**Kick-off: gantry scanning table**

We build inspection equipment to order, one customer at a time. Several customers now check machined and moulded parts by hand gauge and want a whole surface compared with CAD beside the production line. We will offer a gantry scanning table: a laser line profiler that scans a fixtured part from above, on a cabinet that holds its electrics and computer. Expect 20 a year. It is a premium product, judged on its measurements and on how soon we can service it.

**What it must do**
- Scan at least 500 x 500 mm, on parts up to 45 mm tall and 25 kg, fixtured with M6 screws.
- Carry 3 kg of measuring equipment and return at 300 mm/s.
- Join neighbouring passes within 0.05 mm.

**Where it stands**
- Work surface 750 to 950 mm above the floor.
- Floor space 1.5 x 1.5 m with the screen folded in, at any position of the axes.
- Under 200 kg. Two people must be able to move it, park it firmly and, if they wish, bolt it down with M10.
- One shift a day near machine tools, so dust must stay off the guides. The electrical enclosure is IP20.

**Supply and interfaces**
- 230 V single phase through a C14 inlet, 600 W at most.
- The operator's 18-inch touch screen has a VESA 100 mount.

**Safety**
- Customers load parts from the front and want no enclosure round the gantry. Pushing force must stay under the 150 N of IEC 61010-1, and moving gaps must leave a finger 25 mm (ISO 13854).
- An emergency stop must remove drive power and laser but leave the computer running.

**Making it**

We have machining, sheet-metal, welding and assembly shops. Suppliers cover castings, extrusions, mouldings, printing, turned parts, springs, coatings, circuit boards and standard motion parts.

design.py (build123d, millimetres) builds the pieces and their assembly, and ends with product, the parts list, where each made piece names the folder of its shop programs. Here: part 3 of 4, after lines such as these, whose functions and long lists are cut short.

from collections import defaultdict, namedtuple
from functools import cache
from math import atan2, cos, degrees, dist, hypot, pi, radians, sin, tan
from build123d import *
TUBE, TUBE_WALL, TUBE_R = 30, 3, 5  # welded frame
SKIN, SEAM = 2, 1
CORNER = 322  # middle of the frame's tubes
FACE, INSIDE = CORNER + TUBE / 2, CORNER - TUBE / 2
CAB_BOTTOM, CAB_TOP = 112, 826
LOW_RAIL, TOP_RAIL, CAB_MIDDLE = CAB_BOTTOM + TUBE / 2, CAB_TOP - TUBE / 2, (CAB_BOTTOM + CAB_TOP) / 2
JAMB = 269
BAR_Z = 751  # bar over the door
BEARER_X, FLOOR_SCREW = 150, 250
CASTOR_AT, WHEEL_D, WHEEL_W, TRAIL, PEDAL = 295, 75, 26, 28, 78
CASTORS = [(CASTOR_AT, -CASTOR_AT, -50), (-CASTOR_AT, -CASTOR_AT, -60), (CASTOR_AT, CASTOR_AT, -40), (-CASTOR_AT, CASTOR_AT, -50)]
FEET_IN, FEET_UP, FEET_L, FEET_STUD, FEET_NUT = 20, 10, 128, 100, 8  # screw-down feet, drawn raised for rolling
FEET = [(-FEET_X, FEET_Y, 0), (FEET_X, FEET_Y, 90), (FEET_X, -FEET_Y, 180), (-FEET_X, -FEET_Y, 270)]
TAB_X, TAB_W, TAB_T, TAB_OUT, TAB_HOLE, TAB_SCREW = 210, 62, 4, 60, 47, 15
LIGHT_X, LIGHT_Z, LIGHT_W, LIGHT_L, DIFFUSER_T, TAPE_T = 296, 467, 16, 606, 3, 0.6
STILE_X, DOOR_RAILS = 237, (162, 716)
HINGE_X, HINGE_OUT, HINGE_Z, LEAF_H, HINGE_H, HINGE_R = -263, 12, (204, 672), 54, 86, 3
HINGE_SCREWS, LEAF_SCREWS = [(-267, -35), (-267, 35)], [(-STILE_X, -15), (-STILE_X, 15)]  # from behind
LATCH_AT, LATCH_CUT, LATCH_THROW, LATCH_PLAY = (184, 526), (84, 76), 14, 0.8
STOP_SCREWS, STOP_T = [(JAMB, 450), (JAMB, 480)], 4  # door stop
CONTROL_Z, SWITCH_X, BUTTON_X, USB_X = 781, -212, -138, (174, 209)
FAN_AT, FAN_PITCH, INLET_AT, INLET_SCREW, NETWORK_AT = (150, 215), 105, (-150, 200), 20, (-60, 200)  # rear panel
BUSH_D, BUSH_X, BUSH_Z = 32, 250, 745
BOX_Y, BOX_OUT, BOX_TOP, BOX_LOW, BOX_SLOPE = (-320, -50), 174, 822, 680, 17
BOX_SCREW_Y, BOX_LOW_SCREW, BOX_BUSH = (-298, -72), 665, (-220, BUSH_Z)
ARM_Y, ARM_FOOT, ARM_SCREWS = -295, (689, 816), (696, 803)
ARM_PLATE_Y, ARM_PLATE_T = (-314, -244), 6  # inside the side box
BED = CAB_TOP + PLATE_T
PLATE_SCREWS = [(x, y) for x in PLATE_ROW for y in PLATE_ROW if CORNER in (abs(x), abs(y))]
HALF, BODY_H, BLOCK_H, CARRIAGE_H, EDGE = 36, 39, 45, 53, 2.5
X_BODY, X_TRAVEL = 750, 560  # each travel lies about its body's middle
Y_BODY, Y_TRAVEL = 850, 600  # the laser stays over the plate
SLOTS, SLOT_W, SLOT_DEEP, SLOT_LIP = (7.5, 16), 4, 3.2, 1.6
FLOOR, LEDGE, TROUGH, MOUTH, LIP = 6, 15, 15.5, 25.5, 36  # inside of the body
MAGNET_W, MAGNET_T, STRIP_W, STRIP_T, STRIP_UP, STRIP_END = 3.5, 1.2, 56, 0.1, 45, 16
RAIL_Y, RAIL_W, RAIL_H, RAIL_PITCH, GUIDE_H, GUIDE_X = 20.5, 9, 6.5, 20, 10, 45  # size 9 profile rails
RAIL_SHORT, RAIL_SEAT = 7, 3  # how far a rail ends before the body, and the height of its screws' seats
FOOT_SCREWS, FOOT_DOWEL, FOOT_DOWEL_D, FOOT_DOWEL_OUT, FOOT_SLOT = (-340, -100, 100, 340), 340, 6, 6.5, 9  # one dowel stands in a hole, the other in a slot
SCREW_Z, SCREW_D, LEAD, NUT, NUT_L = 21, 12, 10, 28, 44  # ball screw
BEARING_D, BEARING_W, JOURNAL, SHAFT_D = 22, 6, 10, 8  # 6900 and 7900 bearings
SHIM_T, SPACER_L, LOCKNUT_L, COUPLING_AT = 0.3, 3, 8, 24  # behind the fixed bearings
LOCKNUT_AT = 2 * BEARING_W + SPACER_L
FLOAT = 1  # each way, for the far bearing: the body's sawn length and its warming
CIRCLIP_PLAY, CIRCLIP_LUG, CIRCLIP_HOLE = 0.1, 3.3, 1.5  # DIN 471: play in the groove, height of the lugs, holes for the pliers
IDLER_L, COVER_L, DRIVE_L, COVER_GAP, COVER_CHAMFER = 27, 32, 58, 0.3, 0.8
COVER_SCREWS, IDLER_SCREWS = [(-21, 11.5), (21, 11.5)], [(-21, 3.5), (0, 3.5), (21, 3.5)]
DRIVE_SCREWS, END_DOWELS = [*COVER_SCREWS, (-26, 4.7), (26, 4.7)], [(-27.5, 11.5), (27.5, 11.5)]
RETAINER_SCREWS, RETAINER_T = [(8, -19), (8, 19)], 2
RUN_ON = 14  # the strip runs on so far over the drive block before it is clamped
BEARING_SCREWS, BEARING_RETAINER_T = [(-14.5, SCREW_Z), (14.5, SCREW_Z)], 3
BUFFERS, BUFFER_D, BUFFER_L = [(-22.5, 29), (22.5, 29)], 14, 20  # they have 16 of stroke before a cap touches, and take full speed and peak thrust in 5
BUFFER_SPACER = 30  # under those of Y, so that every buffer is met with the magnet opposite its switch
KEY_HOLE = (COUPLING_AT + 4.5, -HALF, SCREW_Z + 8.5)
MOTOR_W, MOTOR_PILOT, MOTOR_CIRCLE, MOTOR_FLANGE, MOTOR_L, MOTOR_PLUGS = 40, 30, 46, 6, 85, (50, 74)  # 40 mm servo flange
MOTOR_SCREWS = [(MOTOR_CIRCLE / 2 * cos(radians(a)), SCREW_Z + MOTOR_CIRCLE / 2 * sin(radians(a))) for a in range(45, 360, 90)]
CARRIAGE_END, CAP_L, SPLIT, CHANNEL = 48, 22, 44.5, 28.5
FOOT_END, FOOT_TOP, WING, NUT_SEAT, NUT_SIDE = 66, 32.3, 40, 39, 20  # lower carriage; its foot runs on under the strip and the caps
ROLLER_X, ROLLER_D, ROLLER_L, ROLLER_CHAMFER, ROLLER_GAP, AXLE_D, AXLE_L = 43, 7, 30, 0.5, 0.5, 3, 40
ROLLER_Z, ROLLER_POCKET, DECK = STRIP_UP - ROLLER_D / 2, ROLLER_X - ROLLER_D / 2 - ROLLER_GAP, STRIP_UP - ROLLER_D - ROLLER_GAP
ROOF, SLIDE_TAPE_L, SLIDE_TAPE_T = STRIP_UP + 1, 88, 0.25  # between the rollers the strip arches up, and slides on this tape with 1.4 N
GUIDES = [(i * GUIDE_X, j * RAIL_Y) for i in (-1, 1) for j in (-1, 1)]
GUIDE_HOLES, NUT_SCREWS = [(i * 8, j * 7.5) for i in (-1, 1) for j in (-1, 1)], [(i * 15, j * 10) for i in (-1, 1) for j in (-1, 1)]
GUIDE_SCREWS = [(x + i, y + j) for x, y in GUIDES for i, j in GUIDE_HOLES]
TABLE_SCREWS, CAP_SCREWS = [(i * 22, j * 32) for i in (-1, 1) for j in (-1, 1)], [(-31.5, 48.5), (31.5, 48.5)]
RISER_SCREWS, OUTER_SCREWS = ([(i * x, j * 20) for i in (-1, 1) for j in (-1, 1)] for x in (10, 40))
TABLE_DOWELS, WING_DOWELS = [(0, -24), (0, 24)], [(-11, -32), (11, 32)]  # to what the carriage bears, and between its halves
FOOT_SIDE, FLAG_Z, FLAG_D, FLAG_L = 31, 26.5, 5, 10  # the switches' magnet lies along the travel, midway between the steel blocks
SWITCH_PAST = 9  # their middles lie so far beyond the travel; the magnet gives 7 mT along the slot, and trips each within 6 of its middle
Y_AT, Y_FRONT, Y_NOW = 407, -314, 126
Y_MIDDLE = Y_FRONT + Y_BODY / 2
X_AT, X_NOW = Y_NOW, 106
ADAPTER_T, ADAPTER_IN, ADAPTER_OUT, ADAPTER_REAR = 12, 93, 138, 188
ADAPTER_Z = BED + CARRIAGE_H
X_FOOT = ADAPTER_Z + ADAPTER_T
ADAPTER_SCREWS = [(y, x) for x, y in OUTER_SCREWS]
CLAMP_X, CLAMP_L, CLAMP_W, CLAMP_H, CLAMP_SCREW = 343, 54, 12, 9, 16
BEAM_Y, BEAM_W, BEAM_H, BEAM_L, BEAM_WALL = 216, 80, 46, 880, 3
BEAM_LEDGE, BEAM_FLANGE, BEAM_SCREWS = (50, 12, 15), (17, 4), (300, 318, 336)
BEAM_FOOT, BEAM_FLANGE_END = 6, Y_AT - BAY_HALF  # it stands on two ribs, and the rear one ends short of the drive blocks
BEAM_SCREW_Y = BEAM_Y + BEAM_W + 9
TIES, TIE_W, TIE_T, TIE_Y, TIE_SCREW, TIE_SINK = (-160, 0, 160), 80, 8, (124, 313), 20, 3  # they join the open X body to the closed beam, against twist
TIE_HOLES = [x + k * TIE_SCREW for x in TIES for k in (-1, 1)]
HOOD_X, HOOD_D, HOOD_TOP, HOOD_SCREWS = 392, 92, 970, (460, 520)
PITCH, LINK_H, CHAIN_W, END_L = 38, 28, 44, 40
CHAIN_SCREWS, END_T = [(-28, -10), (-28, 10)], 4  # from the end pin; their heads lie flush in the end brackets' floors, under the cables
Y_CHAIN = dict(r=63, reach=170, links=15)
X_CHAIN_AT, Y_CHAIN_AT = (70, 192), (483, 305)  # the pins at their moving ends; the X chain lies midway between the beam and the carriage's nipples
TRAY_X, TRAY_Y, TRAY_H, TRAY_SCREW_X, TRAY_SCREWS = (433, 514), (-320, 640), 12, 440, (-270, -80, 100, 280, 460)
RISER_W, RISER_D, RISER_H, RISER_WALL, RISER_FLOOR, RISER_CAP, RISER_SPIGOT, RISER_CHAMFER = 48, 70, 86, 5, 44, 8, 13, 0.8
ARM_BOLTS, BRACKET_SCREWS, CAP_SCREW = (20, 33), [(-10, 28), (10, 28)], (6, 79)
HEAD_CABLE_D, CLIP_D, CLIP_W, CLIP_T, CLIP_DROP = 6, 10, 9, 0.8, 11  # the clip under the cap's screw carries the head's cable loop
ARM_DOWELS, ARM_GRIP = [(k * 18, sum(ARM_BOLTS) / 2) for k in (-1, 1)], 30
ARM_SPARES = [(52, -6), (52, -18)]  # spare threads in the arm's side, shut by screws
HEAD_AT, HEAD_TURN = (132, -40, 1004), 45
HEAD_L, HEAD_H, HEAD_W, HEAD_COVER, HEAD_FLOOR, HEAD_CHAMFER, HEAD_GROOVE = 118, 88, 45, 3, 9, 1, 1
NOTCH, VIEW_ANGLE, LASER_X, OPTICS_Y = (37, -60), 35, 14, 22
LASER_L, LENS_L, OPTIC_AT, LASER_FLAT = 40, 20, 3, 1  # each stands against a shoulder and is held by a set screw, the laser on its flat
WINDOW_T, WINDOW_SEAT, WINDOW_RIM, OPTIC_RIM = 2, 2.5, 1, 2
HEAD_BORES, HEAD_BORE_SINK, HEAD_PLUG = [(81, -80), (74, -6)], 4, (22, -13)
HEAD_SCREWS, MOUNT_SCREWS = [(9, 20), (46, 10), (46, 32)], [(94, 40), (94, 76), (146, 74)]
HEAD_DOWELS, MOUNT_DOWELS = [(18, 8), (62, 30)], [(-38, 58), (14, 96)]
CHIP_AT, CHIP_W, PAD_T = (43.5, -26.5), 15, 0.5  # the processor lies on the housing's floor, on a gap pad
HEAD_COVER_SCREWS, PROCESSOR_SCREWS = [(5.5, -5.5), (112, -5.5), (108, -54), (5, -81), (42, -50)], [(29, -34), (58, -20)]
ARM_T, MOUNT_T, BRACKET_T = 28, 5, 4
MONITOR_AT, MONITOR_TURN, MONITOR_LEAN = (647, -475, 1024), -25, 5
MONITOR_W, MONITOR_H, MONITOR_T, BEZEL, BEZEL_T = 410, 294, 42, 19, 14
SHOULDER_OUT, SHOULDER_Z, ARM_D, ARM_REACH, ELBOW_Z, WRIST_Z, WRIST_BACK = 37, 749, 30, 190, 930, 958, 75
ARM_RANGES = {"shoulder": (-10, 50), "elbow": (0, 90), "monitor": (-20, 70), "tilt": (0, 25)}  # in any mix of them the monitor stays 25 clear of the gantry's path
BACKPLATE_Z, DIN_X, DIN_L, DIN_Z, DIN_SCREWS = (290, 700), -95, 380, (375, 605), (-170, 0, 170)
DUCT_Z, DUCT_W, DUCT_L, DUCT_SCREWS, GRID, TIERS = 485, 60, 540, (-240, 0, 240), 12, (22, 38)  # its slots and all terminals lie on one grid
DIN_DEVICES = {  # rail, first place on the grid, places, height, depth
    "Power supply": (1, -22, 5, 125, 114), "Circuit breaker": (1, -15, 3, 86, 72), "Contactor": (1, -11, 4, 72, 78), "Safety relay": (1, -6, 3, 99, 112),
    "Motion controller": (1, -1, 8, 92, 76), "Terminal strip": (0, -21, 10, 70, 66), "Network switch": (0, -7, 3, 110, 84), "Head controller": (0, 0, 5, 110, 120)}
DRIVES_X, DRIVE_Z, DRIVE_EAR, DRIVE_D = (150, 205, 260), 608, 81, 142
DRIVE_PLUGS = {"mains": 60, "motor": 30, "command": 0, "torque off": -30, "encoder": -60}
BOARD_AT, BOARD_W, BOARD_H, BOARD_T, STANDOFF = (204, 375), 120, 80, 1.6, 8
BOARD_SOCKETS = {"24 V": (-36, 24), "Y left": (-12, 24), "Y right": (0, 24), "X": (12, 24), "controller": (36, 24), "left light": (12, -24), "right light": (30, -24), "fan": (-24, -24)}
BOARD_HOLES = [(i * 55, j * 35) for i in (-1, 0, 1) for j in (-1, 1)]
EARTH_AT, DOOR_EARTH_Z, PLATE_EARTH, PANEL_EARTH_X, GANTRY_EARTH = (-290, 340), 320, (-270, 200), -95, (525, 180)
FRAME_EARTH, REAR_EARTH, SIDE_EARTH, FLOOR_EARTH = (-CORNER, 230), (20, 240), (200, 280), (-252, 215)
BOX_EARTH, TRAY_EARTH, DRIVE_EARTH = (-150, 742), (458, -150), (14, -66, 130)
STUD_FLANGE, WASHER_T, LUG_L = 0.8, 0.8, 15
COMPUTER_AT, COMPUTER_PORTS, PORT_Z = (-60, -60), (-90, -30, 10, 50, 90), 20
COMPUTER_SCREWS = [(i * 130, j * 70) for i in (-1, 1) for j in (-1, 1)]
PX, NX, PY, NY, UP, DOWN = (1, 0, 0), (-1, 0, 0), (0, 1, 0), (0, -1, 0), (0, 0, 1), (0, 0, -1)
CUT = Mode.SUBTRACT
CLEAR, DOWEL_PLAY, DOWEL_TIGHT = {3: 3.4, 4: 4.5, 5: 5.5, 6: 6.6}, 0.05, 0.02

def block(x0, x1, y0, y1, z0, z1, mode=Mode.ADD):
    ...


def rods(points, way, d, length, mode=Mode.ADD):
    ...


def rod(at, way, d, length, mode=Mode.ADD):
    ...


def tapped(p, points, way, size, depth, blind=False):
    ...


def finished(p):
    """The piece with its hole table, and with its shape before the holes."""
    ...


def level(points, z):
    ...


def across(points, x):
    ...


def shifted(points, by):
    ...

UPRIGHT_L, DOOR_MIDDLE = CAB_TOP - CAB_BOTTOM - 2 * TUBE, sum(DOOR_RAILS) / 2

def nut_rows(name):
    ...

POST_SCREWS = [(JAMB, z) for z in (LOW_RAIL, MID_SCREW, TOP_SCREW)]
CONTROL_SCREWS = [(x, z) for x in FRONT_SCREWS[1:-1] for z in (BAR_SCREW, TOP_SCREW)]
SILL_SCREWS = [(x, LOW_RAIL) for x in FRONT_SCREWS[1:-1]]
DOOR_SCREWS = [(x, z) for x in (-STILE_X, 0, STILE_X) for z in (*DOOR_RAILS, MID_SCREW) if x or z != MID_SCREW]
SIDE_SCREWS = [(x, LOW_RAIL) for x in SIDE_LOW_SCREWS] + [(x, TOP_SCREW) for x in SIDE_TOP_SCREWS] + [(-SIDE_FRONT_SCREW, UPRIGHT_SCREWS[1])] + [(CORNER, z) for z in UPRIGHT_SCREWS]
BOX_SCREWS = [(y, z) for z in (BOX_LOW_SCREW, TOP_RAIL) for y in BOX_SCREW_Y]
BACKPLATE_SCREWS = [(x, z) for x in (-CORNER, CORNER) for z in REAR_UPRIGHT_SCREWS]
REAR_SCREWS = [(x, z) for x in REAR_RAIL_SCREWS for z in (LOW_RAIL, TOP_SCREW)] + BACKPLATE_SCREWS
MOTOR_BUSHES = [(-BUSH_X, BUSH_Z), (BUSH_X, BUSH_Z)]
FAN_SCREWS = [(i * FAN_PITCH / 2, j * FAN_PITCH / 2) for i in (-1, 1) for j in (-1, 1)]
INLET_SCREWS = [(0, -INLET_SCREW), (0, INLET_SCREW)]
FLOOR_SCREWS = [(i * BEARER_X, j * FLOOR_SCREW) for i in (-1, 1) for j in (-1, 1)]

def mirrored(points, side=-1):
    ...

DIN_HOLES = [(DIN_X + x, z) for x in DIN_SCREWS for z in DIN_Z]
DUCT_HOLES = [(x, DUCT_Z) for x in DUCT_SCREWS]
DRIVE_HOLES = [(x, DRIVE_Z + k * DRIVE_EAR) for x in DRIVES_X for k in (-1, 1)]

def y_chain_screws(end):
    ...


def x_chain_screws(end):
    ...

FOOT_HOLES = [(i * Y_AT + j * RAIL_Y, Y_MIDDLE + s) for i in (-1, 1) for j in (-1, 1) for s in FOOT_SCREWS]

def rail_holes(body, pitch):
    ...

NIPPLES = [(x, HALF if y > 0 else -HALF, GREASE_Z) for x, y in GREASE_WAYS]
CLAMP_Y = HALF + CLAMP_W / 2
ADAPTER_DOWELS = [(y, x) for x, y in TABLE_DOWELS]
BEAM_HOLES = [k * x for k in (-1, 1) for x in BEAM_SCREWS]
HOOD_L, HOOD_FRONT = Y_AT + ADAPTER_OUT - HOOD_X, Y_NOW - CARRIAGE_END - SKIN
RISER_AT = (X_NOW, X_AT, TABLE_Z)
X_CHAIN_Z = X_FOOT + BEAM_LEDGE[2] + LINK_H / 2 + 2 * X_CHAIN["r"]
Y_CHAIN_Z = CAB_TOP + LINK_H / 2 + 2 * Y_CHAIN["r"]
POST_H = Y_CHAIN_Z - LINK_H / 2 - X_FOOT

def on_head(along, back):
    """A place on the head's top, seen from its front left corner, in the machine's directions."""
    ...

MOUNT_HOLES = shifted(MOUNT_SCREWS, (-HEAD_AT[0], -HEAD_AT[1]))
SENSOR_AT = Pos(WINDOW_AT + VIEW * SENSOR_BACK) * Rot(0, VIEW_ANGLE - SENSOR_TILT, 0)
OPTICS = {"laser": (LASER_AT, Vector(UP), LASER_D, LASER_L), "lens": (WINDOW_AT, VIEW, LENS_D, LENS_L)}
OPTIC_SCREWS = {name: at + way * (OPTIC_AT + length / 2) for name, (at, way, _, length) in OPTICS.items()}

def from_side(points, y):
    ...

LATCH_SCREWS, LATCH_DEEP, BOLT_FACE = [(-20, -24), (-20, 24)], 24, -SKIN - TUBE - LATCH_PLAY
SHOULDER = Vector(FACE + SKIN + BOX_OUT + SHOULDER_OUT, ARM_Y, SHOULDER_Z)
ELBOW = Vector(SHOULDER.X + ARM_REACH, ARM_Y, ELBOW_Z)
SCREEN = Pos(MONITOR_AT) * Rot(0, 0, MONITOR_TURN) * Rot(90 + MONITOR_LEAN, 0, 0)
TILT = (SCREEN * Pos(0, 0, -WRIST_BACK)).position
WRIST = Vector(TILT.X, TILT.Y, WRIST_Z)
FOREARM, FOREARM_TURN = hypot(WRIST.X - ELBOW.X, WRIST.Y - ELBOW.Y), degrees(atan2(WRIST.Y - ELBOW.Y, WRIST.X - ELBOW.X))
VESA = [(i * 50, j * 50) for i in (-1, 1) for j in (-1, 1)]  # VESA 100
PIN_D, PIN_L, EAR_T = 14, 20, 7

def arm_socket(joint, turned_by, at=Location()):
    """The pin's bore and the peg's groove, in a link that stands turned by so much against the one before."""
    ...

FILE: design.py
@cache
def make_arm_head():
    """The origin is on the tilt's axis; the monitor lies toward -y."""
    half, back = ARM_D / 2, MONITOR_T + 3 - WRIST_BACK
    with BuildPart() as p:
        block(-58, 58, back - 3, back, -58, 58)
        for k in (-1, 1):
            block(k * half, k * (half + EAR_T), back, 0, -half, half)
            rod((k * half, 0, 0), (k, 0, 0), ARM_D, EAR_T)
        rods(from_side(VESA, back), NY, CLEAR[4], 3, CUT)
        rod((half, 0, 0), PX, PIN_D + 0.04, EAR_T, CUT)
        arm_socket("tilt", -MONITOR_LEAN, Plane((-half, 0, 0), x_dir=PY, z_dir=NX).location)
    return p.part


@cache
def make_monitor():
    """z = 0 is the bezel's face."""
    with BuildPart() as p:
        with BuildSketch():
            RectangleRounded(MONITOR_W, MONITOR_H, 4)
        extrude(amount=-BEZEL_T)
        chamfer(p.faces().sort_by(Axis.Z)[-1].edges(), 1.5)
        with BuildSketch(Plane.XY.offset(-BEZEL_T)):
            RectangleRounded(MONITOR_W - 90, MONITOR_H - 70, 30)
        extrude(amount=BEZEL_T - MONITOR_T, taper=30)
        block(BEZEL - MONITOR_W / 2, MONITOR_W / 2 - BEZEL, BEZEL - MONITOR_H / 2, MONITOR_H / 2 - BEZEL, -5, 0, CUT)
        block(6 - MONITOR_W / 2, MONITOR_W / 2 - 6, 6 - MONITOR_H / 2, MONITOR_H / 2 - 6, -0.8, 0, CUT)  # the rim round the bezel
        tapped(p, level(VESA, -MONITOR_T), UP, 4, 9, blind=True)
    return finished(p)


# Assembly: where each copy goes, what it moves with, what holds it, and in which order it comes
places, bodies, joins, couples, bends, drives, stops = defaultdict(list), defaultdict(list, frame=[]), [], [], [], [], []


class Bench:
    """A stage of assembly. Places and directions are given in its own coordinates."""

    def __init__(self, at=Location(), body="frame", steps=None):
        self.at, self.body, self.steps = at, body, [] if steps is None else steps

    def on(self, at=Location(), body=None):
        """The same stage in other coordinates."""
        return Bench(self.at * at, body or self.body, self.steps)

    def aside(self, at=Location(), body=None):
        """A new stage for a group that is built aside."""
        return Bench(self.at * at, body or self.body)

    def point(self, at):
        return [round(v, 3) for v in (self.at * Pos(at)).position]

    def way(self, way):
        return [round(v, 5) for v in (self.at * Pos(way)).position - self.at.position]

    def place(self, name, at=Location(), body=None):
        places[name].append(self.at * at)
        bodies[body or self.body].append(copy := f"{name}-{len(places[name])}")
        return copy

    def bring(self, copies, way, travel=60):
        """A list of ways is a path, from the place outward."""
        self.steps.append({"put": copies, **({"path": [self.way(move) for move in way]} if isinstance(way, list) else {"from": self.way(way), "travel": travel})})

    def put(self, name, at=Location(), way=UP, travel=60, to=(), by="press", body=None):
        copies = [self.place(name, one, body) for one in (at if isinstance(at, list) else [at])]
        self.bring(copies, way, travel)
        joins.extend([copy, other, by] for copy in copies for other in ([to] if isinstance(to, str) else to))
        return copies if isinstance(at, list) else copies[0]

    def screws(self, name, points, way=DOWN, travel=60):
        back = -Vector(way)
        return self.put(name, [facing(at, back) for at in points], back, travel)

    def fit(self, name, group, way=UP, travel=100):
        self.steps.append({"group": name, "steps": group.steps})
        self.bring(["@" + name], way, travel)


def facing(at, way):
    return Plane(at, z_dir=way).location


def spots(points, z=0):
    return [Pos(x, y, z) for x, y in points]


def rivet_nuts(bench, tubes):
    """They are set once the weldment is coated."""
    for copy in tubes:
        name, number = copy.split("-")
        seat = Bench(places[name][int(number) - 1], bench.body, bench.steps)
        for points, way in nut_rows(name):
            out = -Vector(way)
            faces_frame = name == "Rear upright" and way == PY
            seat.put("Rivet nut", [facing(at, out) for at in points], [out * 20, (0, 0, 100)] if faces_frame else out, 30, to=copy, by="stake")


def clinch_nuts(bench, size, points, sheet):
    bench.put(f"Clinch nut M{size}", [facing(at, DOWN) for at in level(points, 0)], DOWN, 20, to=sheet)


def earth_point(bench, name, sheet=None, way=UP):
    """A lug on a serrated washer: on a stud welded to the sheet, or else under a screw. The spot is left bare of paint and anodising."""
    if sheet:
        bench.put("Earth stud", way=way, travel=20, to=sheet, by="weld")
        bench = bench.on(Pos(0, 0, STUD_FLANGE))
    bench.put("Serrated lock washer", way=way, travel=20)
    bench.put("Earth lug", Pos(0, 0, WASHER_T), way, 20)
    bench.put("Nut M4" if sheet else "Button screw M4x10", Pos(0, 0, 2 * WASHER_T), way, 20)
    lugs[name] = [bench.point((LUG_L + out, 0, 3)) for out in (20, 0)]


def earthed_sheet(bench, name, at):
    """A sheet and its earth point, as a group that is built aside."""
    group = bench.aside()
    sheet = group.put(name)
    earth_point(group.on(at), name.lower(), sheet)
    return group, sheet


def bearing(bench, kind, x, rotor, way):
    """Both rings of a bearing."""
    at = facing((x, 0, SCREW_Z), PX)
    outer, inner = bench.place(kind + " outer ring", at), bench.place(kind + " inner ring", at, rotor)
    bench.bring([outer, inner], way, 30)
    return inner


def switch_places(travel, middle=0):
    return [middle + k * (travel / 2 + SWITCH_PAST) for k in (-1, 1)]

def actuator(name, axis, at, length, travel, now, fixed, moving):
    """Builds one actuator aside. `now` is where its carriage stands."""
    unit, rotor, joint, end = Bench(at, fixed), name + " rotor", axis.lower(), length / 2
    rear, front = unit.on(Pos(end, 0, 0)), unit.on(Pos(-end, 0, 0) * Rot(0, 0, 180))
    body = unit.put(axis + " body")
    unit.put("Dowel 6x12", [Pos(k * FOOT_DOWEL, 0, -FOOT_DOWEL_OUT) for k in (-1, 1)], DOWN, to=body)
    unit.put("Magnetic strip " + axis, [Pos(0, k * (MOUTH + MAGNET_W / 2), BODY_H - MAGNET_T) for k in (-1, 1)], to=body, by="glue")
    unit.put("Rail " + axis, [Pos(0, k * RAIL_Y, LEDGE) for k in (-1, 1)])
    # The first rail is screwed down against its shoulder. The second has only a few screws started, until the carriage has drawn it parallel
    row = rail_holes(length, 2 * RAIL_PITCH)
    started = [x for x in row if abs(x - now) < FOOT_END + 5]
    unit.screws("Cap screw M3x10", level([(x, -RAIL_Y) for x in row] + [(x, RAIL_Y) for x in started], LEDGE + RAIL_SEAT))

    slide = unit.aside(Pos(now, 0, 0), moving)
    lower = slide.put("Lower carriage")
    slide.put("Switch magnet", facing((-FLAG_L / 2, FOOT_SIDE - FLAG_D / 2, FLAG_Z), PX), PY, to=lower, by="glue")
    slide.put("Dowel 3x10", spots(WING_DOWELS, WING + 0.2), to=lower)
    for k in (-1, 1):
        slide.screws("Grease nipple", [at for at in NIPPLES if k * at[1] > 0], (0, -k, 0))
    slide.put("Guide block", spots(GUIDES, LEDGE), DOWN)
    slide.screws("Cap screw M3x10", level(GUIDE_SCREWS, FOOT_TOP))
    spindle = unit.aside()
    screw, nut = spindle.place("Ball screw " + axis, Pos(0, 0, SCREW_Z), rotor), spindle.place("Ball nut", Pos(now, 0, SCREW_Z), moving)
    spindle.bring([screw, nut], UP)
    tail = Bench(front.at, fixed, spindle.steps)  # the far bearing is pressed on by its inner ring; its outer ring slides in the idler block
    joins.append([bearing(tail, "Floating bearing", FLOAT, rotor, PX), screw, "press"])
    tail.put("Circlip", facing((FLOAT + BEARING_W + CIRCLIP_PLAY, 0, SCREW_Z), PX), PX, 20, to=screw, by="snap", body=rotor)
    slide.fit(name + " spindle", spindle, DOWN)
    unit.fit(name + " slide", slide, PX, length + 60)
    unit.screws("Cap screw M3x10", [(x, RAIL_Y, LEDGE + RAIL_SEAT) for x in row if x not in started])

    for side, kind in ((rear, "Drive"), (front, "Idler")):
        side.put("Dowel 3x10", [facing(pin, PX) for pin in across(END_DOWELS, -5)], PX, to=body)
        group = side.aside()
        group.put(kind + " block")
        if side is rear:
            group.put("Shim ring", facing((2 * BEARING_W, 0, SCREW_Z), PX), NX)  # chosen so that the retainer nips the outer rings
            for x in (BEARING_W, 0):
                bearing(group, "Fixed bearing", x, rotor, NX)
            group.put("Bearing retainer", Plane.YZ.location * Pos(0, SCREW_Z, -BEARING_RETAINER_T), NX)
            group.screws("Button screw M3x8", across(BEARING_SCREWS, -BEARING_RETAINER_T), PX)
        spacer = BUFFER_SPACER if axis == "Y" else 0
        if spacer:
            group.screws("Buffer spacer", across(BUFFERS, 0), PX)
        group.screws("Buffer", across(BUFFERS, -spacer), PX)
        side.fit(f"{name} {kind.lower()} end", group, PX)
        side.screws("Cap screw M3x35", across(DRIVE_SCREWS if side is rear else IDLER_SCREWS, IDLER_L), NX, 90)
    rear.put("Spacer ring", facing((2 * BEARING_W, 0, SCREW_Z), PX), PX, body=rotor)
    rear.put("Locknut", facing((LOCKNUT_AT, 0, SCREW_Z), PX), PX, body=rotor)
    top = unit.on(Pos(now, 0, 0), moving)
    nut_screws = top.screws("Cap screw M4x10", level(NUT_SCREWS, NUT_SEAT))  # only now, when the bearings have set the screw's line
    power = rear.aside(Pos(DRIVE_L, 0, 0))
    motor, shaft = power.place("Servo motor"), power.place("Servo rotor", body=rotor)
    power.bring([motor, shaft], UP)
    power.put("Coupling", facing((COUPLING_AT - DRIVE_L, 0, SCREW_Z), PX), NX, to=(shaft, screw), by="clamp", body=rotor)
    rear.fit(name + " motor", power, PX)
    rear.screws("Cap screw M4x12", across(MOTOR_SCREWS, DRIVE_L + MOTOR_FLANGE), NX, 110)
    rear.screws("Button screw M6x10", [KEY_HOLE], PY)  # shuts the key's hole

    rolling = []
    for k, which in ((-1, "first"), (1, "second")):
        roller, group = f"{name} {which} roller", top.aside(Pos(k * ROLLER_X, 0, ROLLER_Z))
        rolling += [group.put("Dowel 3x40", facing((0, -AXLE_L / 2, 0), PY), to=lower, by="glue"), group.put("Strip roller", facing((0, -ROLLER_L / 2, 0), PY), PY, body=roller)]
        top.fit(roller, group)
        hinge(roller, moving, group.point((0, 0, 0)), group.way(PY))
    strip = unit.put("Sealing strip " + axis)
    for side in (rear.on(Pos(RUN_ON, 0, 0)), front):
        side.put("Strip retainer", Pos(0, 0, BODY_H + STRIP_T))
        side.screws("Button screw M3x8", level(RETAINER_SCREWS, BODY_H + STRIP_T + RETAINER_T))
    front.put("End cover", way=PX)
    front.screws("Cap screw M3x35", across(COVER_SCREWS, COVER_L - 3.2), NX)
    lid = top.aside()
    upper = lid.put("Upper carriage")
    lid.put("Slide tape", Pos(0, 0, ROOF - SLIDE_TAPE_T), DOWN, to=upper, by="glue")
    top.fit(name + " upper carriage", lid)
    top.screws("Cap screw M3x8", level(TABLE_SCREWS, CARRIAGE_H - 4.5))
    caps = []
    for turn in (0, 180):
        side = top.on(Rot(0, 0, turn) * Pos(CARRIAGE_END, 0, 0))
        caps.append(side.put("Carriage cap"))
        side.screws("Cap screw M3x10", across(CAP_SCREWS, 5), NX, 30)
    unit.put("Limit switch", [Pos(x, HALF - SLOT_DEEP / 2, SLOTS[1] - SLOT_W / 2) for x in switch_places(travel)], PY, to=body, by="clamp")
    for turn, z in ((180, SLOTS[1]), (180, SLOTS[0]), (0, SLOTS[0])):
        short = axis == "X" and z == SLOTS[0]
        side = unit.on(Rot(0, 0, turn))
        side.put("Short slot cover" if short else "Slot cover " + axis, Pos(0, HALF, z), PY, to=body, by="snap")

    joints.append({"name": rotor, "type": "hinge", "on": fixed, "moves": rotor, "at": rear.point((0, 0, SCREW_Z)), "axis": unit.way(NX)})
    couples.append({"follows": rotor, "drive": joint, "ratio": 360 / LEAD, "between": [screw, nut], "unit": True})
    bends.extend([strip, other] for other in (lower, *rolling, *caps, *nut_screws))
    return unit, upper, [motor, shaft]


def hinge(name, on, at, axis=UP, **more):
    joints.append({"name": name, "type": "hinge", "on": on, "moves": name, "at": list(at), "axis": list(axis), **more})


def slider(name, on, at, axis, limits, moves=None, **more):
    joints.append({"name": name, "type": "slide", "on": on, "moves": moves or name, "at": list(at), "axis": list(axis), "range": limits, **more})


joints, lugs = [], {}
FRONT = Pos(0, -FACE, 0) * Rot(90, 0, 0)
RIGHT, REAR, LEFT = (Rot(0, 0, turn) * FRONT for turn in (90, 180, 270))
BACKPLATE = Pos(0, INSIDE, 0) * Rot(90, 0, 0)
UPRIGHT, SKIN_SCREW = Rot(0, -90, 0), "Button screw M6x16"
line = Bench()
slider("y", "frame", (-Y_AT, Y_NOW, BED + SCREW_Z), PY, [Y_MIDDLE - Y_NOW + k * Y_TRAVEL / 2 for k in (-1, 1)], "gantry")
slider("x", "gantry", (X_NOW, X_AT, X_FOOT + SCREW_Z), PX, [k * X_TRAVEL / 2 - X_NOW for k in (-1, 1)], "carriage")


def build_frame():
    """MIG welded in a jig."""
    def weld(name, at, to, way=UP):
        return line.put(name, at, way, to=to, by="weld")

    low, high = Pos(0, -CORNER, LOW_RAIL), Pos(0, -CORNER, TOP_RAIL)
    front = line.put("Bottom front rail", low)
    sides = weld("Bottom side rail", [Rot(0, 0, turn) * low for turn in (90, 270)], front)
    rear = weld("Bottom rear rail", Rot(0, 0, 180) * low, sides)
    bearers = weld("Floor bearer", [Pos(k * BEARER_X, 0, LOW_RAIL) * Rot(0, 0, 90) for k in (-1, 1)], (front, rear))
    for turn, rails in ((0, (sides[0], rear)), (90, (sides[1], rear)), (180, (sides[1], front)), (270, (sides[0], front))):
        weld("Castor gusset", Rot(0, 0, turn) * Pos(CASTOR_AT, CASTOR_AT, CAB_BOTTOM), rails, DOWN)
    for x, y, turn in FEET:
        weld("Foot gusset", Pos(x, y, CAB_BOTTOM) * Rot(0, 0, turn), (bearers[1 if x > 0 else 0], rear if y > 0 else front), DOWN)
    posts = [weld(name, Pos(k * CORNER, -CORNER, CAB_MIDDLE) * UPRIGHT, front) for name, k in (("Left upright", -1), ("Right upright", 1))]
    backs = weld("Rear upright", [Pos(k * CORNER, CORNER, CAB_MIDDLE) * Rot(0, k * 90, 0) for k in (-1, 1)], rear)
    jambs = [weld(name, Pos(k * JAMB, -CORNER, CAB_MIDDLE) * UPRIGHT, front) for name, k in (("Hinge jamb", -1), ("Latch jamb", 1))]
    bar = weld("Panel bar", Pos(0, -CORNER, BAR_Z), jambs, NY)
    tops = [weld("Top front rail", high, posts + jambs), weld("Top rear rail", Rot(0, 0, 180) * high, backs)]
    tops += weld("Top side rail", [Rot(0, 0, turn) * high for turn in (90, 270)], tops)
    earth_point(line.on(BACKPLATE * Pos(*FRAME_EARTH)), "frame", backs[0], [(0, 0, 15), (100, 0, 0)])
    rivet_nuts(line, [front, *sides, rear, *bearers, *posts, *backs, *jambs, bar, *tops])
    for n, (x, y, turn) in enumerate(CASTORS, 1):
        castor, fork, wheel = line.on(Pos(x, y, 0) * Rot(0, 0, turn)), f"castor {n}", f"wheel {n}"
        unit = [castor.place("Castor stem", Pos(0, 0, CAB_BOTTOM)), castor.place("Castor fork", body=fork), castor.place("Castor wheel", Pos(TRAIL, 0, WHEEL_D / 2), wheel)]
        castor.bring(unit, DOWN)
        hinge(fork, "frame", (x, y, CAB_BOTTOM - 14), holds_by=unit[:2])
        hinge(wheel, fork, castor.point((TRAIL, 0, WHEEL_D / 2)), castor.way(PY), holds_by=unit[1:])
    line.put("Levelling foot", [Pos(x, y, FEET_UP) for x, y, _ in FEET], DOWN)
    for k in (-1, 1):
        tab = line.on(Pos(k * TAB_X, -CORNER, CAB_BOTTOM - TAB_T))
        tab.put("Anchor tab", way=DOWN)
        tab.screws(SKIN_SCREW, [(-TAB_SCREW, 0, 0), (TAB_SCREW, 0, 0)], UP)


def build_electrics():
    floor = line.on(Pos(0, 0, CAB_BOTTOM + TUBE))
    group, sheet = earthed_sheet(floor, "Floor", Pos(*FLOOR_EARTH, SKIN) * Rot(0, 0, 90))
    clinch_nuts(group, 4, shifted(COMPUTER_SCREWS, COMPUTER_AT), sheet)
    floor.fit("floor", group, [(0, 0, 5), (0, 660, 0)])
    floor.screws(SKIN_SCREW, level(FLOOR_SCREWS, SKIN))
    floor.put("Computer", Pos(*COMPUTER_AT, SKIN), travel=700)
    floor.screws("Button screw M4x8", level(shifted(COMPUTER_SCREWS, COMPUTER_AT), SKIN + 3))
    plate = line.aside(BACKPLATE)
    sheet = plate.put("Backplate")
    earth_point(plate.on(Pos(*EARTH_AT, SKIN) * Rot(0, 0, -30)), "backplate", sheet)
    clinch_nuts(plate, 4, DIN_HOLES + DUCT_HOLES + DRIVE_HOLES, sheet)
    plate.put("Standoff", spots(shifted(BOARD_HOLES, BOARD_AT)), DOWN, to=sheet)
    plate.put("Interface board", Pos(*BOARD_AT, STANDOFF))
    plate.screws("Button screw M3x8", level(shifted(BOARD_HOLES, BOARD_AT), STANDOFF + BOARD_T))
    rails = plate.put("Top-hat rail", [Pos(DIN_X, z, SKIN) for z in DIN_Z])
    plate.screws("Button screw M4x8", level(DIN_HOLES, SKIN + 1))
    for name, (row, first, count, *_) in DIN_DEVICES.items():
        plate.put(name, Pos((first + (count - 1) / 2) * GRID, DIN_Z[row], SKIN), to=rails[row], by="snap")
    duct = plate.put("Wiring duct", Pos(0, DUCT_Z, SKIN))
    plate.screws("Button screw M4x8", level(DUCT_HOLES, SKIN + 2), travel=80)
    plate.put("Duct lid", Pos(0, DUCT_Z, SKIN + DUCT_W), to=duct, by="snap")
    plate.put("Servo drive", [Pos(x, DRIVE_Z, SKIN) for x in DRIVES_X])
    plate.screws("Button screw M4x8", level(DRIVE_HOLES, SKIN + 3), travel=160)
    for n, x in enumerate(DRIVES_X):
        earth_point(plate.on(Pos(x, DRIVE_Z, SKIN) * Pos(DRIVE_EARTH) * Rot(0, 0, -90)), f"drive {n}")
    line.fit("backplate", plate, [(0, -10, 0), (700, 0, 0)])
    for x, z in BACKPLATE_SCREWS:
        line.on(BACKPLATE).put(SKIN_SCREW, Pos(x, z, SKIN), [(0, 0, 20), (x / 6, 0, 0)])


def panel_part(bench, names, at, nut, moves=None, contacts=None):
    """A switch or socket goes in from outside, and its nut and its contacts on from behind."""
    copies = [bench.place(name, Pos(*at, SKIN), body) for name, body in zip(names, (None, moves))]
    bench.bring(copies, UP, 80)
    bench.put(nut, Pos(*at, -4), DOWN, 70)
    if contacts:
        bench.put(contacts, Pos(*at, SKIN), DOWN, to=copies[0], by="clamp")
    return copies


def bonded_screws(bench, points):
    """The first screw earths the sheet to the frame: a serrated washer lies under its head, and that seat and its rivet nut's hole are left bare of paint."""
    (x, y), *others = points
    bench.put("Serrated lock washer M6", Pos(x, y, SKIN), travel=20)
    bench.screws(SKIN_SCREW, [(x, y, SKIN + WASHER_T), *level(others, SKIN)])


def build_front():
    front = line.on(FRONT)
    front.put("Door stop", Pos(0, 0, -TUBE - STOP_T), DOWN)
    front.screws(SKIN_SCREW, level(STOP_SCREWS, -TUBE - STOP_T), UP)
    for name, side in (("Left post", -1), ("Right post", 1)):
        group = front.aside()
        sheet = group.put(name)
        for layer, z in (("Foam tape", -TAPE_T), ("Diffuser", -TAPE_T - DIFFUSER_T), ("Foam tape", -2 * TAPE_T - DIFFUSER_T), ("Light bar", -2 * TAPE_T - DIFFUSER_T)):
            sheet = group.put(layer, Pos(side * LIGHT_X, LIGHT_Z, z), DOWN, to=sheet, by="glue")
        front.fit(name.lower(), group)
        bonded_screws(front, mirrored(POST_SCREWS, side))
    front.put("Sill")
    bonded_screws(front, SILL_SCREWS)
    group = front.aside()
    earth_point(group.on(Pos(PANEL_EARTH_X, CONTROL_Z, 0) * Rot(180, 0, 0)), "panel", group.put("Control panel"))
    pair = panel_part(group, ("Main switch", "Switch knob"), (SWITCH_X, CONTROL_Z), "Panel nut M22", "main switch", "Switch contacts")
    hinge("main switch", "frame", front.point((SWITCH_X, CONTROL_Z, 0)), NY, range=[-60, 0], holds_by=pair)
    pair = panel_part(group, ("Emergency stop", "Stop button"), (BUTTON_X, CONTROL_Z), "Panel nut M22", "stop button", "Stop contacts")
    slider("stop button", "frame", front.point((BUTTON_X, CONTROL_Z, 0)), PY, [0, 4], holds_by=pair)
    for x in USB_X:
        panel_part(group, ("USB socket",), (x, CONTROL_Z), "Panel nut M24")
    front.fit("controls", group)
    front.screws(SKIN_SCREW, level(CONTROL_SCREWS, SKIN))

    door = line.aside(body="door")
    stile = door.put("Hinge stile", Pos(-STILE_X, -CORNER, DOOR_MIDDLE) * UPRIGHT)
    rails = door.put("Door rail", [Pos(0, -CORNER, z) for z in DOOR_RAILS], PX, to=stile, by="weld")
    free = door.put("Latch stile", Pos(STILE_X, -CORNER, DOOR_MIDDLE) * UPRIGHT, PX, to=rails, by="weld")
    skin = door.on(FRONT)
    earth_point(skin.on(Pos(-STILE_X, DOOR_EARTH_Z, -TUBE) * Rot(180, 0, 90)), "door", stile)
    rivet_nuts(door, [stile, *rails, free])
    skin.put("Door skin")
    skin.screws(SKIN_SCREW, level(DOOR_SCREWS, SKIN))
    for z in HINGE_Z:
        skin.bring([skin.place("Hinge leaf", Pos(0, z, SKIN)), skin.place("Hinge frame", Pos(0, z, SKIN), "frame")], UP)
        skin.screws("Cap screw M4x10", level(shifted(LEAF_SCREWS, (0, z)), -TUBE_WALL), UP)
    front.fit("door", door)
    front.screws("Cap screw M4x10", [(x, z + up, -TUBE_WALL) for z in HINGE_Z for x, up in HINGE_SCREWS], UP)
    latch = front.on(Pos(*LATCH_AT, SKIN), "door")
    latch.put("Latch pan")
    latch.bring([latch.place("Latch case"), latch.place("Latch bolt", body="latch")], DOWN)
    latch.screws("Button screw M4x8", level(LATCH_SCREWS, -LATCH_DEEP - 3), UP)
    stops.append({"joint": "door", "at": 0, "between": [free, "Door stop-1"]})
    hinge("door", "frame", (HINGE_X, -FACE - HINGE_OUT, HINGE_Z[0]), range=[-170, 0], after={"latch": -LATCH_THROW})
    slider("latch", "door", latch.point((30, 0, -37)), PX, [-LATCH_THROW, 0], holds_by=["Latch case-1", "Latch bolt-1"])


def build_sides():
    right, rear, left = line.on(RIGHT), line.on(REAR), line.on(LEFT)
    group, sheet = earthed_sheet(right, "Right panel", Pos(*SIDE_EARTH) * Rot(180, 0, 0))
    right.fit("right panel", group)
    right.screws(SKIN_SCREW, level(SIDE_SCREWS, SKIN))
    right.put("Cable bush", Pos(*BOX_BUSH, SKIN), to=sheet, by="snap")
    box, shell = earthed_sheet(right.on(Pos(0, 0, SKIN)), "Side box", Pos(*BOX_EARTH, BOX_OUT - SKIN) * Rot(0, 180, 0))
    box.put("Clinch nut M5", spots(BOX_SCREWS, SKIN), travel=20, to=shell)
    box.put("Arm plate", Pos(0, 0, BOX_OUT - SKIN - ARM_PLATE_T), PY, 160)
    Bench(steps=box.steps).put("Arm base", Pos(SHOULDER), PX)
    box.screws(SKIN_SCREW, [(ARM_Y, z, BOX_OUT + 6) for z in ARM_SCREWS])
    right.fit("side box", box)
    right.screws("Button screw M5x8", level(BOX_SCREWS[:2], 0), UP)
    right.screws("Cap screw M5x10", level(BOX_SCREWS[2:], -TUBE_WALL), UP)  # the monitor's pull goes straight into the top rail
    group, sheet = earthed_sheet(rear, "Rear panel", Pos(*REAR_EARTH) * Rot(180, 0, 0))
    clinch_nuts(group, 3, shifted(INLET_SCREWS, INLET_AT), sheet)
    group.put("Fan", Pos(*FAN_AT), DOWN)
    group.put("Fan filter", Pos(*FAN_AT, SKIN))
    group.screws("Button screw M4x16", level(shifted(FAN_SCREWS, FAN_AT), SKIN + 6))
    group.put("Mains inlet", Pos(*INLET_AT, SKIN))
    group.screws("Button screw M3x8", level(shifted(INLET_SCREWS, INLET_AT), SKIN + 3))
    panel_part(group, ("Network socket",), NETWORK_AT, "Panel nut M24")
    group.put("Cable entry", spots(MOTOR_BUSHES, SKIN), to=sheet, by="snap")
    rear.fit("rear panel", group)
    rear.screws(SKIN_SCREW, level(REAR_SCREWS, SKIN))
    group, _ = earthed_sheet(left, "Left panel", Pos(*mirrored([SIDE_EARTH])[0]) * Rot(0, 180, 0))
    left.fit("left panel", group)
    left.screws(SKIN_SCREW, level(mirrored(SIDE_SCREWS), SKIN))


def build_gantry():
    table, tops, motors = line.aside(), [], []
    table.put("Fixture plate", Pos(0, 0, CAB_TOP))
    for name, k in (("y left", -1), ("y right", 1)):
        unit, upper, motor = actuator(name, "Y", Pos(k * Y_AT, Y_MIDDLE, BED) * Rot(0, 0, 90), Y_BODY, Y_TRAVEL, Y_NOW - Y_MIDDLE, "frame", "gantry")
        table.fit(name + " actuator", unit)
        tops.append(upper)
        motors.append(motor)
    table.screws("Cap screw M5x25", level(FOOT_HOLES, CAB_TOP), UP)
    group, tray = earthed_sheet(table.on(Pos(0, 0, CAB_TOP)), "Chain tray", Pos(*TRAY_EARTH, -SKIN) * Rot(180, 0, 90))
    table.fit("tray", group, DOWN)
    table.screws("Button screw M4x10", [(TRAY_SCREW_X, y, CAB_TOP - SKIN) for y in TRAY_SCREWS], UP)
    earth_point(table.on(Pos(*PLATE_EARTH, CAB_TOP) * Rot(180, 0, -90)), "plate")
    table.put("Cable bush", Pos(Y_CHAIN_AT[0], BOX_BUSH[0], CAB_TOP), to=tray, by="snap")
    line.fit("table", table)
    line.screws("Cap screw M6x25", level(PLATE_SCREWS, BED - 7))

    gantry = line.on(body="gantry")
    gantry.put("Y cable chain", Pos(*Y_CHAIN_AT, Y_CHAIN_Z) * Rot(0, 0, 90), travel=200)
    line.screws("Countersunk screw M4x12", level(y_chain_screws(-1), CAB_TOP + END_T))
    line.screws("Nut M4", level(y_chain_screws(-1), CAB_TOP - SKIN), UP)
    for name, k, upper in zip(("Left adapter", "Right adapter"), (-1, 1), tops):
        seat = gantry.on(Pos(k * Y_AT, Y_NOW, ADAPTER_Z))
        seat.put("Dowel 4x12", spots(ADAPTER_DOWELS, -6), to=upper)
        seat.put(name, way=[(0, 0, 10), (0, -100, 0), (0, 0, 100)])
        seat.screws("Cap screw M4x12", level(ADAPTER_SCREWS, ADAPTER_T - 6))
    unit, upper, motor = actuator("x", "X", Pos(0, X_AT, X_FOOT), X_BODY, X_TRAVEL, X_NOW, "gantry", "carriage")
    unit.put("Dowel 4x12", spots(shifted(TABLE_DOWELS, (X_NOW, 0)), CARRIAGE_H - 6), to=upper, body="carriage")
    unit.put("Bridge tie", [Pos(x, -X_AT, -TIE_T) for x in TIES], DOWN)
    unit.screws("Button screw M5x12", [(x, RAIL_Y, TIE_SINK - TIE_T) for x in TIE_HOLES], UP)
    gantry.fit("x actuator", unit)
    for turn in (0, 180):
        side = gantry.on(Pos(0, X_AT, X_FOOT) * Rot(0, 0, turn) * Pos(0, -CLAMP_Y, 0))
        side.put("Toe clamp", [Pos(k * CLAMP_X, 0, 0) for k in (-1, 1)], NY, 30)
        side.screws("Button screw M4x16", [(k * CLAMP_X + i * CLAMP_SCREW, 0, CLAMP_H) for k in (-1, 1) for i in (-1, 1)])
    # Thrust = 2 pi x 0.9 x torque / lead: 180 N at 0.32 N m and 540 N at 0.95 N m for each motor
    drives.extend({"joint": joint, "by": by, "rated": 180, "peak": 540, "speed": 300} for joint, by in (("y", motors[0]), ("y", motors[1]), ("x", motor)))


def build_head():
    gantry, riser = line.on(body="gantry"), line.on(Pos(RISER_AT), "carriage")
    riser.put("Riser")
    riser.screws("Cap screw M4x50", level(RISER_SCREWS, RISER_FLOOR), travel=110)
    mount = line.on(Pos(HEAD_AT), "carriage")
    group = mount.aside()
    arm = group.put("Head arm")
    group.put("Dowel 3x10", spots(MOUNT_DOWELS, -5), to=arm)
    group.on(Rot(0, 0, HEAD_TURN)).screws("Button screw M3x8", across(ARM_SPARES, 0), PX)
    Bench(riser.at, "carriage", group.steps).put("Dowel 4x12", [facing(at, PY) for at in from_side(ARM_DOWELS, -RISER_D / 2 - 6)], PY, to=arm)
    mount.fit("head arm", group, NY)
    riser.screws("Cap screw M5x40", [(0, ARM_GRIP - RISER_D / 2, z) for z in ARM_BOLTS], NY, 100)
    riser.put("Riser cap", Pos(0, 0, RISER_H))
    riser.put("Cable clip", Plane((RISER_W / 2, *CAP_SCREW), x_dir=DOWN, z_dir=PX).location, PX)
    riser.screws("Cap screw M4x12", across([CAP_SCREW], RISER_W / 2 + CLIP_T), NX)
    riser.put("Chain bracket", way=PY)
    riser.screws("Button screw M4x10", [(x, RISER_D / 2 + BRACKET_T, z) for x, z in BRACKET_SCREWS], NY)

    head = mount.aside(Rot(0, 0, HEAD_TURN))
    housing = head.put("Head housing")
    head.put("Dowel 3x10", spots(HEAD_DOWELS, -5), to=housing)
    for name, optic, window, screw, length, flat in (("laser", "Line laser", "Laser window", "Set screw M3x12", 12, LASER_FLAT), ("lens", "Receiving lens", "Camera window", "Set screw M3x8", 8, 0.025)):
        (at, way, d, _), spot = OPTICS[name], OPTIC_SCREWS[name]
        head.put(optic, facing(at + way * OPTIC_AT, way), -way)
        head.screws(screw, [(spot.X, OPTICS_Y + d / 2 - flat + length, spot.Z)], NY)
        head.put(window, facing(at + way * (WINDOW_SEAT - WINDOW_T), way), -way, to=housing, by="glue")  # in silicone, so that it can be cut out
    head.put("Image sensor", SENSOR_AT, PY, to=housing, by="glue")  # brought into focus, and bonded there
    head.put("Gap pad", facing((CHIP_AT[0], HEAD_FLOOR, CHIP_AT[1]), PY), PY, to=housing, by="glue")
    head.put("Processing board", Pos(0, HEAD_FLOOR, 0), PY)
    head.screws("Button screw M3x8", from_side(PROCESSOR_SCREWS, HEAD_FLOOR + 4), NY)
    head.put("Head plug", facing((HEAD_L, *HEAD_PLUG), PX), PX)
    head.put("Head cover", way=PY)
    head.screws("Countersunk screw M3x8", from_side(HEAD_COVER_SCREWS, HEAD_W), NY)
    head.screws("Button screw M4x45", from_side(HEAD_BORES[:1], HEAD_BORE_SINK), PY)
    head.screws("Nut M4", from_side(HEAD_BORES[:1], HEAD_W), NY)
    flat = Bench(mount.at, "carriage", head.steps)
    flat.put("Flat mount")
    flat.screws("Countersunk screw M4x12", level([on_head(*at) for at in HEAD_SCREWS], MOUNT_T))
    mount.fit("head", head, [(0, 0, 8), (*on_head(0, -120), 0)])
    mount.screws("Countersunk screw M4x12", level(MOUNT_HOLES, MOUNT_T))

    beam = gantry.aside()
    profile = beam.put("Chain beam", Pos(0, BEAM_Y, X_FOOT))
    for turn in (0, 180):
        beam.on(Pos(0, BEAM_Y + BEAM_W / 2, X_FOOT + (BEAM_FOOT + BEAM_H) / 2) * Rot(0, 0, turn)).put("Beam plug", Pos(BEAM_L / 2, 0, 0), PX, to=profile)
    beam.put("X cable chain", Pos(*X_CHAIN_AT, X_CHAIN_Z) * Rot(0, 0, 180), travel=160)
    beam.screws("Countersunk screw M4x12", level(x_chain_screws(-1), X_FOOT + BEAM_LEDGE[2] + END_T), travel=160)
    beam.screws("Nut M4", level(x_chain_screws(-1), X_FOOT + BEAM_LEDGE[1]), UP)
    gantry.fit("chain beam", beam, PY, 400)
    gantry.screws("Button screw M5x12", [(x, BEAM_SCREW_Y, X_FOOT + BEAM_FLANGE[1]) for x in BEAM_HOLES + TIE_HOLES])
    line.on(body="carriage").screws("Countersunk screw M4x12", level(x_chain_screws(0), X_CHAIN_Z - LINK_H / 2 + END_T))
    gantry.put("Chain post", Plane((Y_CHAIN_AT[0], y_chain_screws(0)[0][1], X_FOOT), x_dir=UP, z_dir=PY).location, PX, 100)
    gantry.screws("Countersunk screw M4x55", level(y_chain_screws(0), X_FOOT + POST_H + END_T), travel=80)
    earth_point(gantry.on(Pos(*GANTRY_EARTH, X_FOOT) * Rot(0, 0, 90)), "gantry")
    gantry.put("Motor hood", Pos(HOOD_X, HOOD_FRONT, HOOD_TOP), travel=110)
    gantry.screws("Button screw M4x8", [(x, HOOD_FRONT, ADAPTER_Z + ADAPTER_T / 2) for x in HOOD_SCREWS], PY)

def build_monitor():
    links = ["Arm base-1", line.put("Lower arm", Pos(SHOULDER), body="shoulder", travel=30), line.put("Forearm", Pos(ELBOW) * Rot(0, 0, FOREARM_TURN), body="elbow")]
    links += [line.place("Arm swivel", Pos(WRIST) * Rot(0, 0, MONITOR_TURN), "monitor"), line.place("Arm head", Pos(TILT) * Rot(0, 0, MONITOR_TURN) * Rot(MONITOR_LEAN, 0, 0), "tilt")]
    line.bring(links[-2:], UP)
    face = line.on(SCREEN, "tilt")
    face.bring([face.place("Monitor"), face.place("Monitor screen", Pos(0, 0, -5))], UP)
    face.screws("Button screw M4x8", level(VESA, -MONITOR_T - 3), UP, 20)
    for n, (name, on, at, axis) in enumerate((("shoulder", "frame", SHOULDER, UP), ("elbow", "shoulder", ELBOW, UP), ("monitor", "elbow", WRIST, UP), ("tilt", "monitor", TILT, face.way(NX)))):
        hinge(name, on, at, axis, range=ARM_RANGES[name], holds_by=links[n:n + 2])
        stops.extend({"joint": name, "at": end, "between": links[n:n + 2]} for end in ARM_RANGES[name])


for stage in (build_frame, build_electrics, build_front, build_sides, build_gantry, build_head, build_monitor):
    stage()


# They are tied to the frame, the chains' combs and the monitor's arm; the ties are left out
cables = []
MAINS, WIRE, DATA, SENSOR, EARTH = (6, "black rubber"), (4, "#2050b0 plastic"), (5, "grey plastic"), (2.5, "black rubber"), (3, "#8cb42a plastic")
POWER, ENCODER, HYBRID = (6, "#e07818 plastic"), (5, "#6a3fa0 plastic"), (HEAD_CABLE_D, "black rubber")  # chain cables, rated for a moving bend of 7.5 d; the chains give 8 and 10.5
SIDE_RUN = 298  # cables are tied along the frame's sides


def cable(kind, *way):
    """Lays a cable round these corners. A body's name holds for the corners after it; a fourth number is a corner's own radius."""
    (d, finish), body, corners = kind, "frame", []
    for item in way:
        if isinstance(item, str):
            body = item
        elif not corners or dist(item[:3], tuple(corners[-1][1])) > GRID / 2:
            corners.append((body, Vector(item[:3]), item[3] if len(item) > 3 else 3.8 * d))
    ways = [(b[1] - a[1]).normalized() for a, b in zip(corners, corners[1:])]
    through = [(*corners[0][:2], ways[0])]
    for (body, at, r), before, after in zip(corners[1:], ways, [*ways[1:], ways[-1]]):
        reach = r * tan(radians(before.get_angle(after)) / 2)
        for point, heading in ((at - before * reach, before), (at + after * reach, after)):
            if (point - through[-1][1]).length > 0.5:
                through.append((body, point, heading))
    cables.append({"d": d, "finish": finish, "through": [[body, [round(v, 2) for v in at], [round(v, 4) for v in way]] for body, at, way in through]})


def lane():
    return DUCT_Z - 6 + 4 * (len(cables) % 4)


def terminal(name, place, tier=0):
    """From a device's terminal into the duct."""
    row, first, _, h, _ = DIN_DEVICES[name]
    x, y = (first + place) * GRID, INSIDE - TIERS[tier]
    return [(x, y, DIN_Z[row] + (-h if row else h) / 2), (x, y, lane())]


def socket(name, out=TIERS[1]):
    """From a socket of the interface board; those of its upper row go on into the duct."""
    (x, z), y = shifted([BOARD_SOCKETS[name]], BOARD_AT)[0], INSIDE - out
    return [(x, INSIDE - STANDOFF - BOARD_T - 1, z), (x, y, z), *[(x, y, lane())] * (z > BOARD_AT[1])]


def ducted(kind, one, other):
    cable(kind, *one, *other[::-1])


def duct_end(start, side):
    return [*start, (side * SIDE_RUN, *start[-1][1:])]


def drive_plug(n, plug, out):
    x, y, z = DRIVES_X[n], INSIDE - SKIN - DRIVE_D, DRIVE_Z + DRIVE_PLUGS[plug]
    return [(x, y, z), (x, y - out, z)]


def shifted_x(points, by):
    return [(x + by, y, z) for x, y, z in points]


def port(n, side):
    """From a port of the computer along the floor to one side."""
    x, y, z = COMPUTER_AT[0] + COMPUTER_PORTS[n], COMPUTER_AT[1] + 107, LOW_RAIL + TUBE / 2 + SKIN + PORT_Z
    return [(x, y, z), (x, y + 85 - side * (n - 2) * 10, z), (side * (SIDE_RUN - 8), y + 85 - side * (n - 2) * 10, z)]


def to_controls(start, x, z):
    """Up the left side and forward to the back of a switch."""
    way, back = duct_end(start, -1), 52 - FACE - SKIN
    return [*way, (-SIDE_RUN, way[-1][1], z), (-SIDE_RUN, back + 60, z), (x, back + 60, z), (x, back, z)]


def from_rear(start, x, y, z):
    """Out of the duct's right end, down, and into the back of a socket of the rear panel."""
    return [*duct_end(start, 1), (SIDE_RUN, y - 60, z), (x, y - 60, z), (x, y, z)]


def through_y_chain(side):
    """From the right panel's bush through side box, tray and chain onto the gantry."""
    x, (y, z), r = Y_CHAIN_AT[0] + side, BOX_BUSH, Y_CHAIN["r"]
    low, loop = Y_CHAIN_Z - 2 * r, Y_CHAIN_AT[1] + Y_CHAIN["reach"] + r
    return [(x, y, z - side), (x, y, low), (x, y + 90, CAB_TOP + 4), (x, 130, CAB_TOP + 4), (x, 200, low), (x, loop, low, r), (x, loop, Y_CHAIN_Z, r),
            "gantry", (x, Y_CHAIN_AT[1] - END_L - 15, Y_CHAIN_Z)]


def lay_supply():
    strip = "Terminal strip"
    inlet = (-INLET_AT[0], FACE + SKIN - 45, INLET_AT[1])
    cable(MAINS, *from_rear(terminal("Circuit breaker", 0), inlet[0], inlet[1], inlet[2] - 5))
    cable(MAINS, *to_controls(terminal("Circuit breaker", 2, 1), SWITCH_X, CONTROL_Z + 4))
    cable(MAINS, *to_controls(terminal(strip, 1), SWITCH_X, CONTROL_Z - 4))
    ducted(MAINS, terminal(strip, 3), terminal("Power supply", 0))
    ducted(MAINS, terminal(strip, 4, 1), terminal("Contactor", 0))
    cable(MAINS, *duct_end(terminal(strip, 2, 1), -1), *port(0, -1)[::-1])
    ducted(WIRE, terminal("Power supply", 3, 1), terminal(strip, 5, 1))
    for place, tier, name in ((6, 0, "Safety relay"), (7, 0, "Motion controller"), (8, 0, "Network switch"), (8, 1, "Head controller")):
        ducted(WIRE, terminal(strip, place, tier), terminal(name, 0))
    ducted(WIRE, terminal(strip, 9, 1), socket("24 V"))
    _, first, _, h, _ = DIN_DEVICES[strip]
    y, z = INSIDE - TIERS[0], DIN_Z[0] - h / 2 - 30
    under = [[((first + k) * GRID, y, DIN_Z[0] - h / 2), ((first + k) * GRID, y, z - drop)] for k, drop in ((7, 104), (2, 5), (3, 12), (4, 20), (5, 28), (9, 12), (6, z - FRAME_EARTH[1]), (8, z - REAR_EARTH[1]))]
    cable(EARTH, (*inlet[:2], inlet[2] + 6), (inlet[0], 255, inlet[2] + 6), (under[0][1][0], 255, inlet[2] + 6), *under[0][::-1])
    cable(EARTH, *under[1], *lugs["backplate"])
    cable(EARTH, *under[2], (-SIDE_RUN, 240, z - 12), (-SIDE_RUN, 240, CAB_TOP - 50), (PLATE_EARTH[0], 250, CAB_TOP - 3), lugs["plate"][1])
    cable(EARTH, *under[3], (-SIDE_RUN, 215, z - 20), (-SIDE_RUN, 215, BAR_Z), (-SIDE_RUN, -240, BAR_Z), (-45, -240, CONTROL_Z), (-45, *lugs["panel"][0][1:]), lugs["panel"][1])
    cable(EARTH, *under[4], (8 - SIDE_RUN, 190, z - 28), (8 - SIDE_RUN, -240, z - 28), (-JAMB, -250, 180, 20), "door", (15 - STILE_X, -290, 180, 20), *lugs["door"])
    cable(EARTH, *under[6], (-255, y, FRAME_EARTH[1]), *lugs["frame"])
    cable(EARTH, *under[7], (-80, y, REAR_EARTH[1]), *lugs["rear panel"])
    side = 12.1
    cable(EARTH, *under[5], (SIDE_RUN + 6, y, z - 12), (SIDE_RUN + 6, y, BUSH_Z - side), (SIDE_RUN + 6, BOX_BUSH[0], BUSH_Z - side), *through_y_chain(side), *lugs["gantry"])
    y, top, beside = INSIDE - TIERS[1], DIN_Z[0] - h / 2, BOX_BUSH[0] + 9
    for k, name in ((0, "floor"), (1, "left panel"), (9, "right panel")):
        x, (out, end) = (first + k) * GRID, lugs[name]
        cable(EARTH, (x, y, top), (x, y, out[2]), (out[0], y, out[2]), out, end)
    for k, name, run, high in ((8, "side box", 22, BOX_EARTH[1]), (7, "chain tray", 30, BUSH_Z + 3)):
        x, back, (out, end) = (first + k) * GRID, y - run, lugs[name]
        cable(EARTH, (x, y, top), (x, y, top - 25), (x, back, top - 25), (INSIDE, back, top - 25), (INSIDE, back, high), (INSIDE, beside, high), (out[0], beside, high),
              (out[0], beside, out[2]), out, end)
    for n, place in enumerate((2, 4, 5)):
        way, (out, end) = duct_end(terminal(strip, place), 1), lugs[f"drive {n}"]
        cable(EARTH, *way, (SIDE_RUN, out[1], way[-1][2]), (*out[:2], way[-1][2]), end)


def lay_signals():
    cable(WIRE, *to_controls(terminal("Safety relay", 0, 1), BUTTON_X, CONTROL_Z - 2))
    ducted(WIRE, terminal("Safety relay", 1, 1), terminal("Contactor", 3))
    ducted(WIRE, terminal("Safety relay", 2), terminal("Head controller", 1))
    ducted(WIRE, terminal("Safety relay", 2, 1), terminal("Motion controller", 1, 1))
    ducted(DATA, terminal("Motion controller", 2, 1), terminal("Network switch", 1, 1))
    ducted(DATA, terminal("Motion controller", 3), terminal("Head controller", 2))
    ducted(DATA, terminal("Motion controller", 4, 1), socket("controller"))
    ducted(DATA, terminal("Head controller", 3), terminal("Network switch", 1))
    cable(DATA, *duct_end(terminal("Network switch", 0, 1), -1), *port(1, -1)[::-1])
    cable(DATA, *from_rear(terminal("Network switch", 2, 1), -NETWORK_AT[0], FACE + SKIN - 28, NETWORK_AT[1]))
    for n, x in enumerate(USB_X):
        way, back = port(4 - n, 1), 28 - FACE - SKIN
        y = back + 55 - 12 * n
        cable(DATA, *way, (SIDE_RUN - 6 * n, y, way[-1][2]), (SIDE_RUN - 6 * n, y, CONTROL_Z), (x, y, CONTROL_Z), (x, back, CONTROL_Z))
    for name, side, z in (("left light", -1, 176), ("right light", 1, 186)):
        way = socket(name, 45)
        cable(SENSOR, *way, (*way[-1][:2], z), (side * LIGHT_X, way[-1][1], z), (side * LIGHT_X, 2 * TAPE_T + DIFFUSER_T + 12 - FACE, z))
    way, corner = socket("fan", 36), (56 - FAN_AT[0], FAN_AT[1] + 40)
    cable(SENSOR, *way, (*way[-1][:2], corner[1]), (corner[0], way[-1][1], corner[1]), (corner[0], FACE - 25, corner[1]))
    way, (y, z) = port(2, 1), BOX_BUSH
    beside, forearm = ARM_Y + 16, (WRIST - ELBOW) * (1 / FOREARM)
    on_forearm = [(ELBOW.X + forearm.X * s, ELBOW.Y + forearm.Y * s, WRIST_Z + 3) for s in (5, 70)]
    cable(DATA, *way, (SIDE_RUN - 8, y - 9, way[-1][2]), (SIDE_RUN - 8, y - 9, z), (Y_CHAIN_AT[0], y - 9, z), (Y_CHAIN_AT[0], y - 9, CAB_TOP + 24), (545, y - 9, CAB_TOP + 24),
          (585, -235, 825), "shoulder", (630, beside, 833), (700, beside, 881), (775, -250, 925), "elbow", (775, -250, WRIST_Z + 3), *on_forearm, "tilt", *[tuple((SCREEN * Pos(-85, -45, -MONITOR_T - out)).position) for out in (90, 0)])
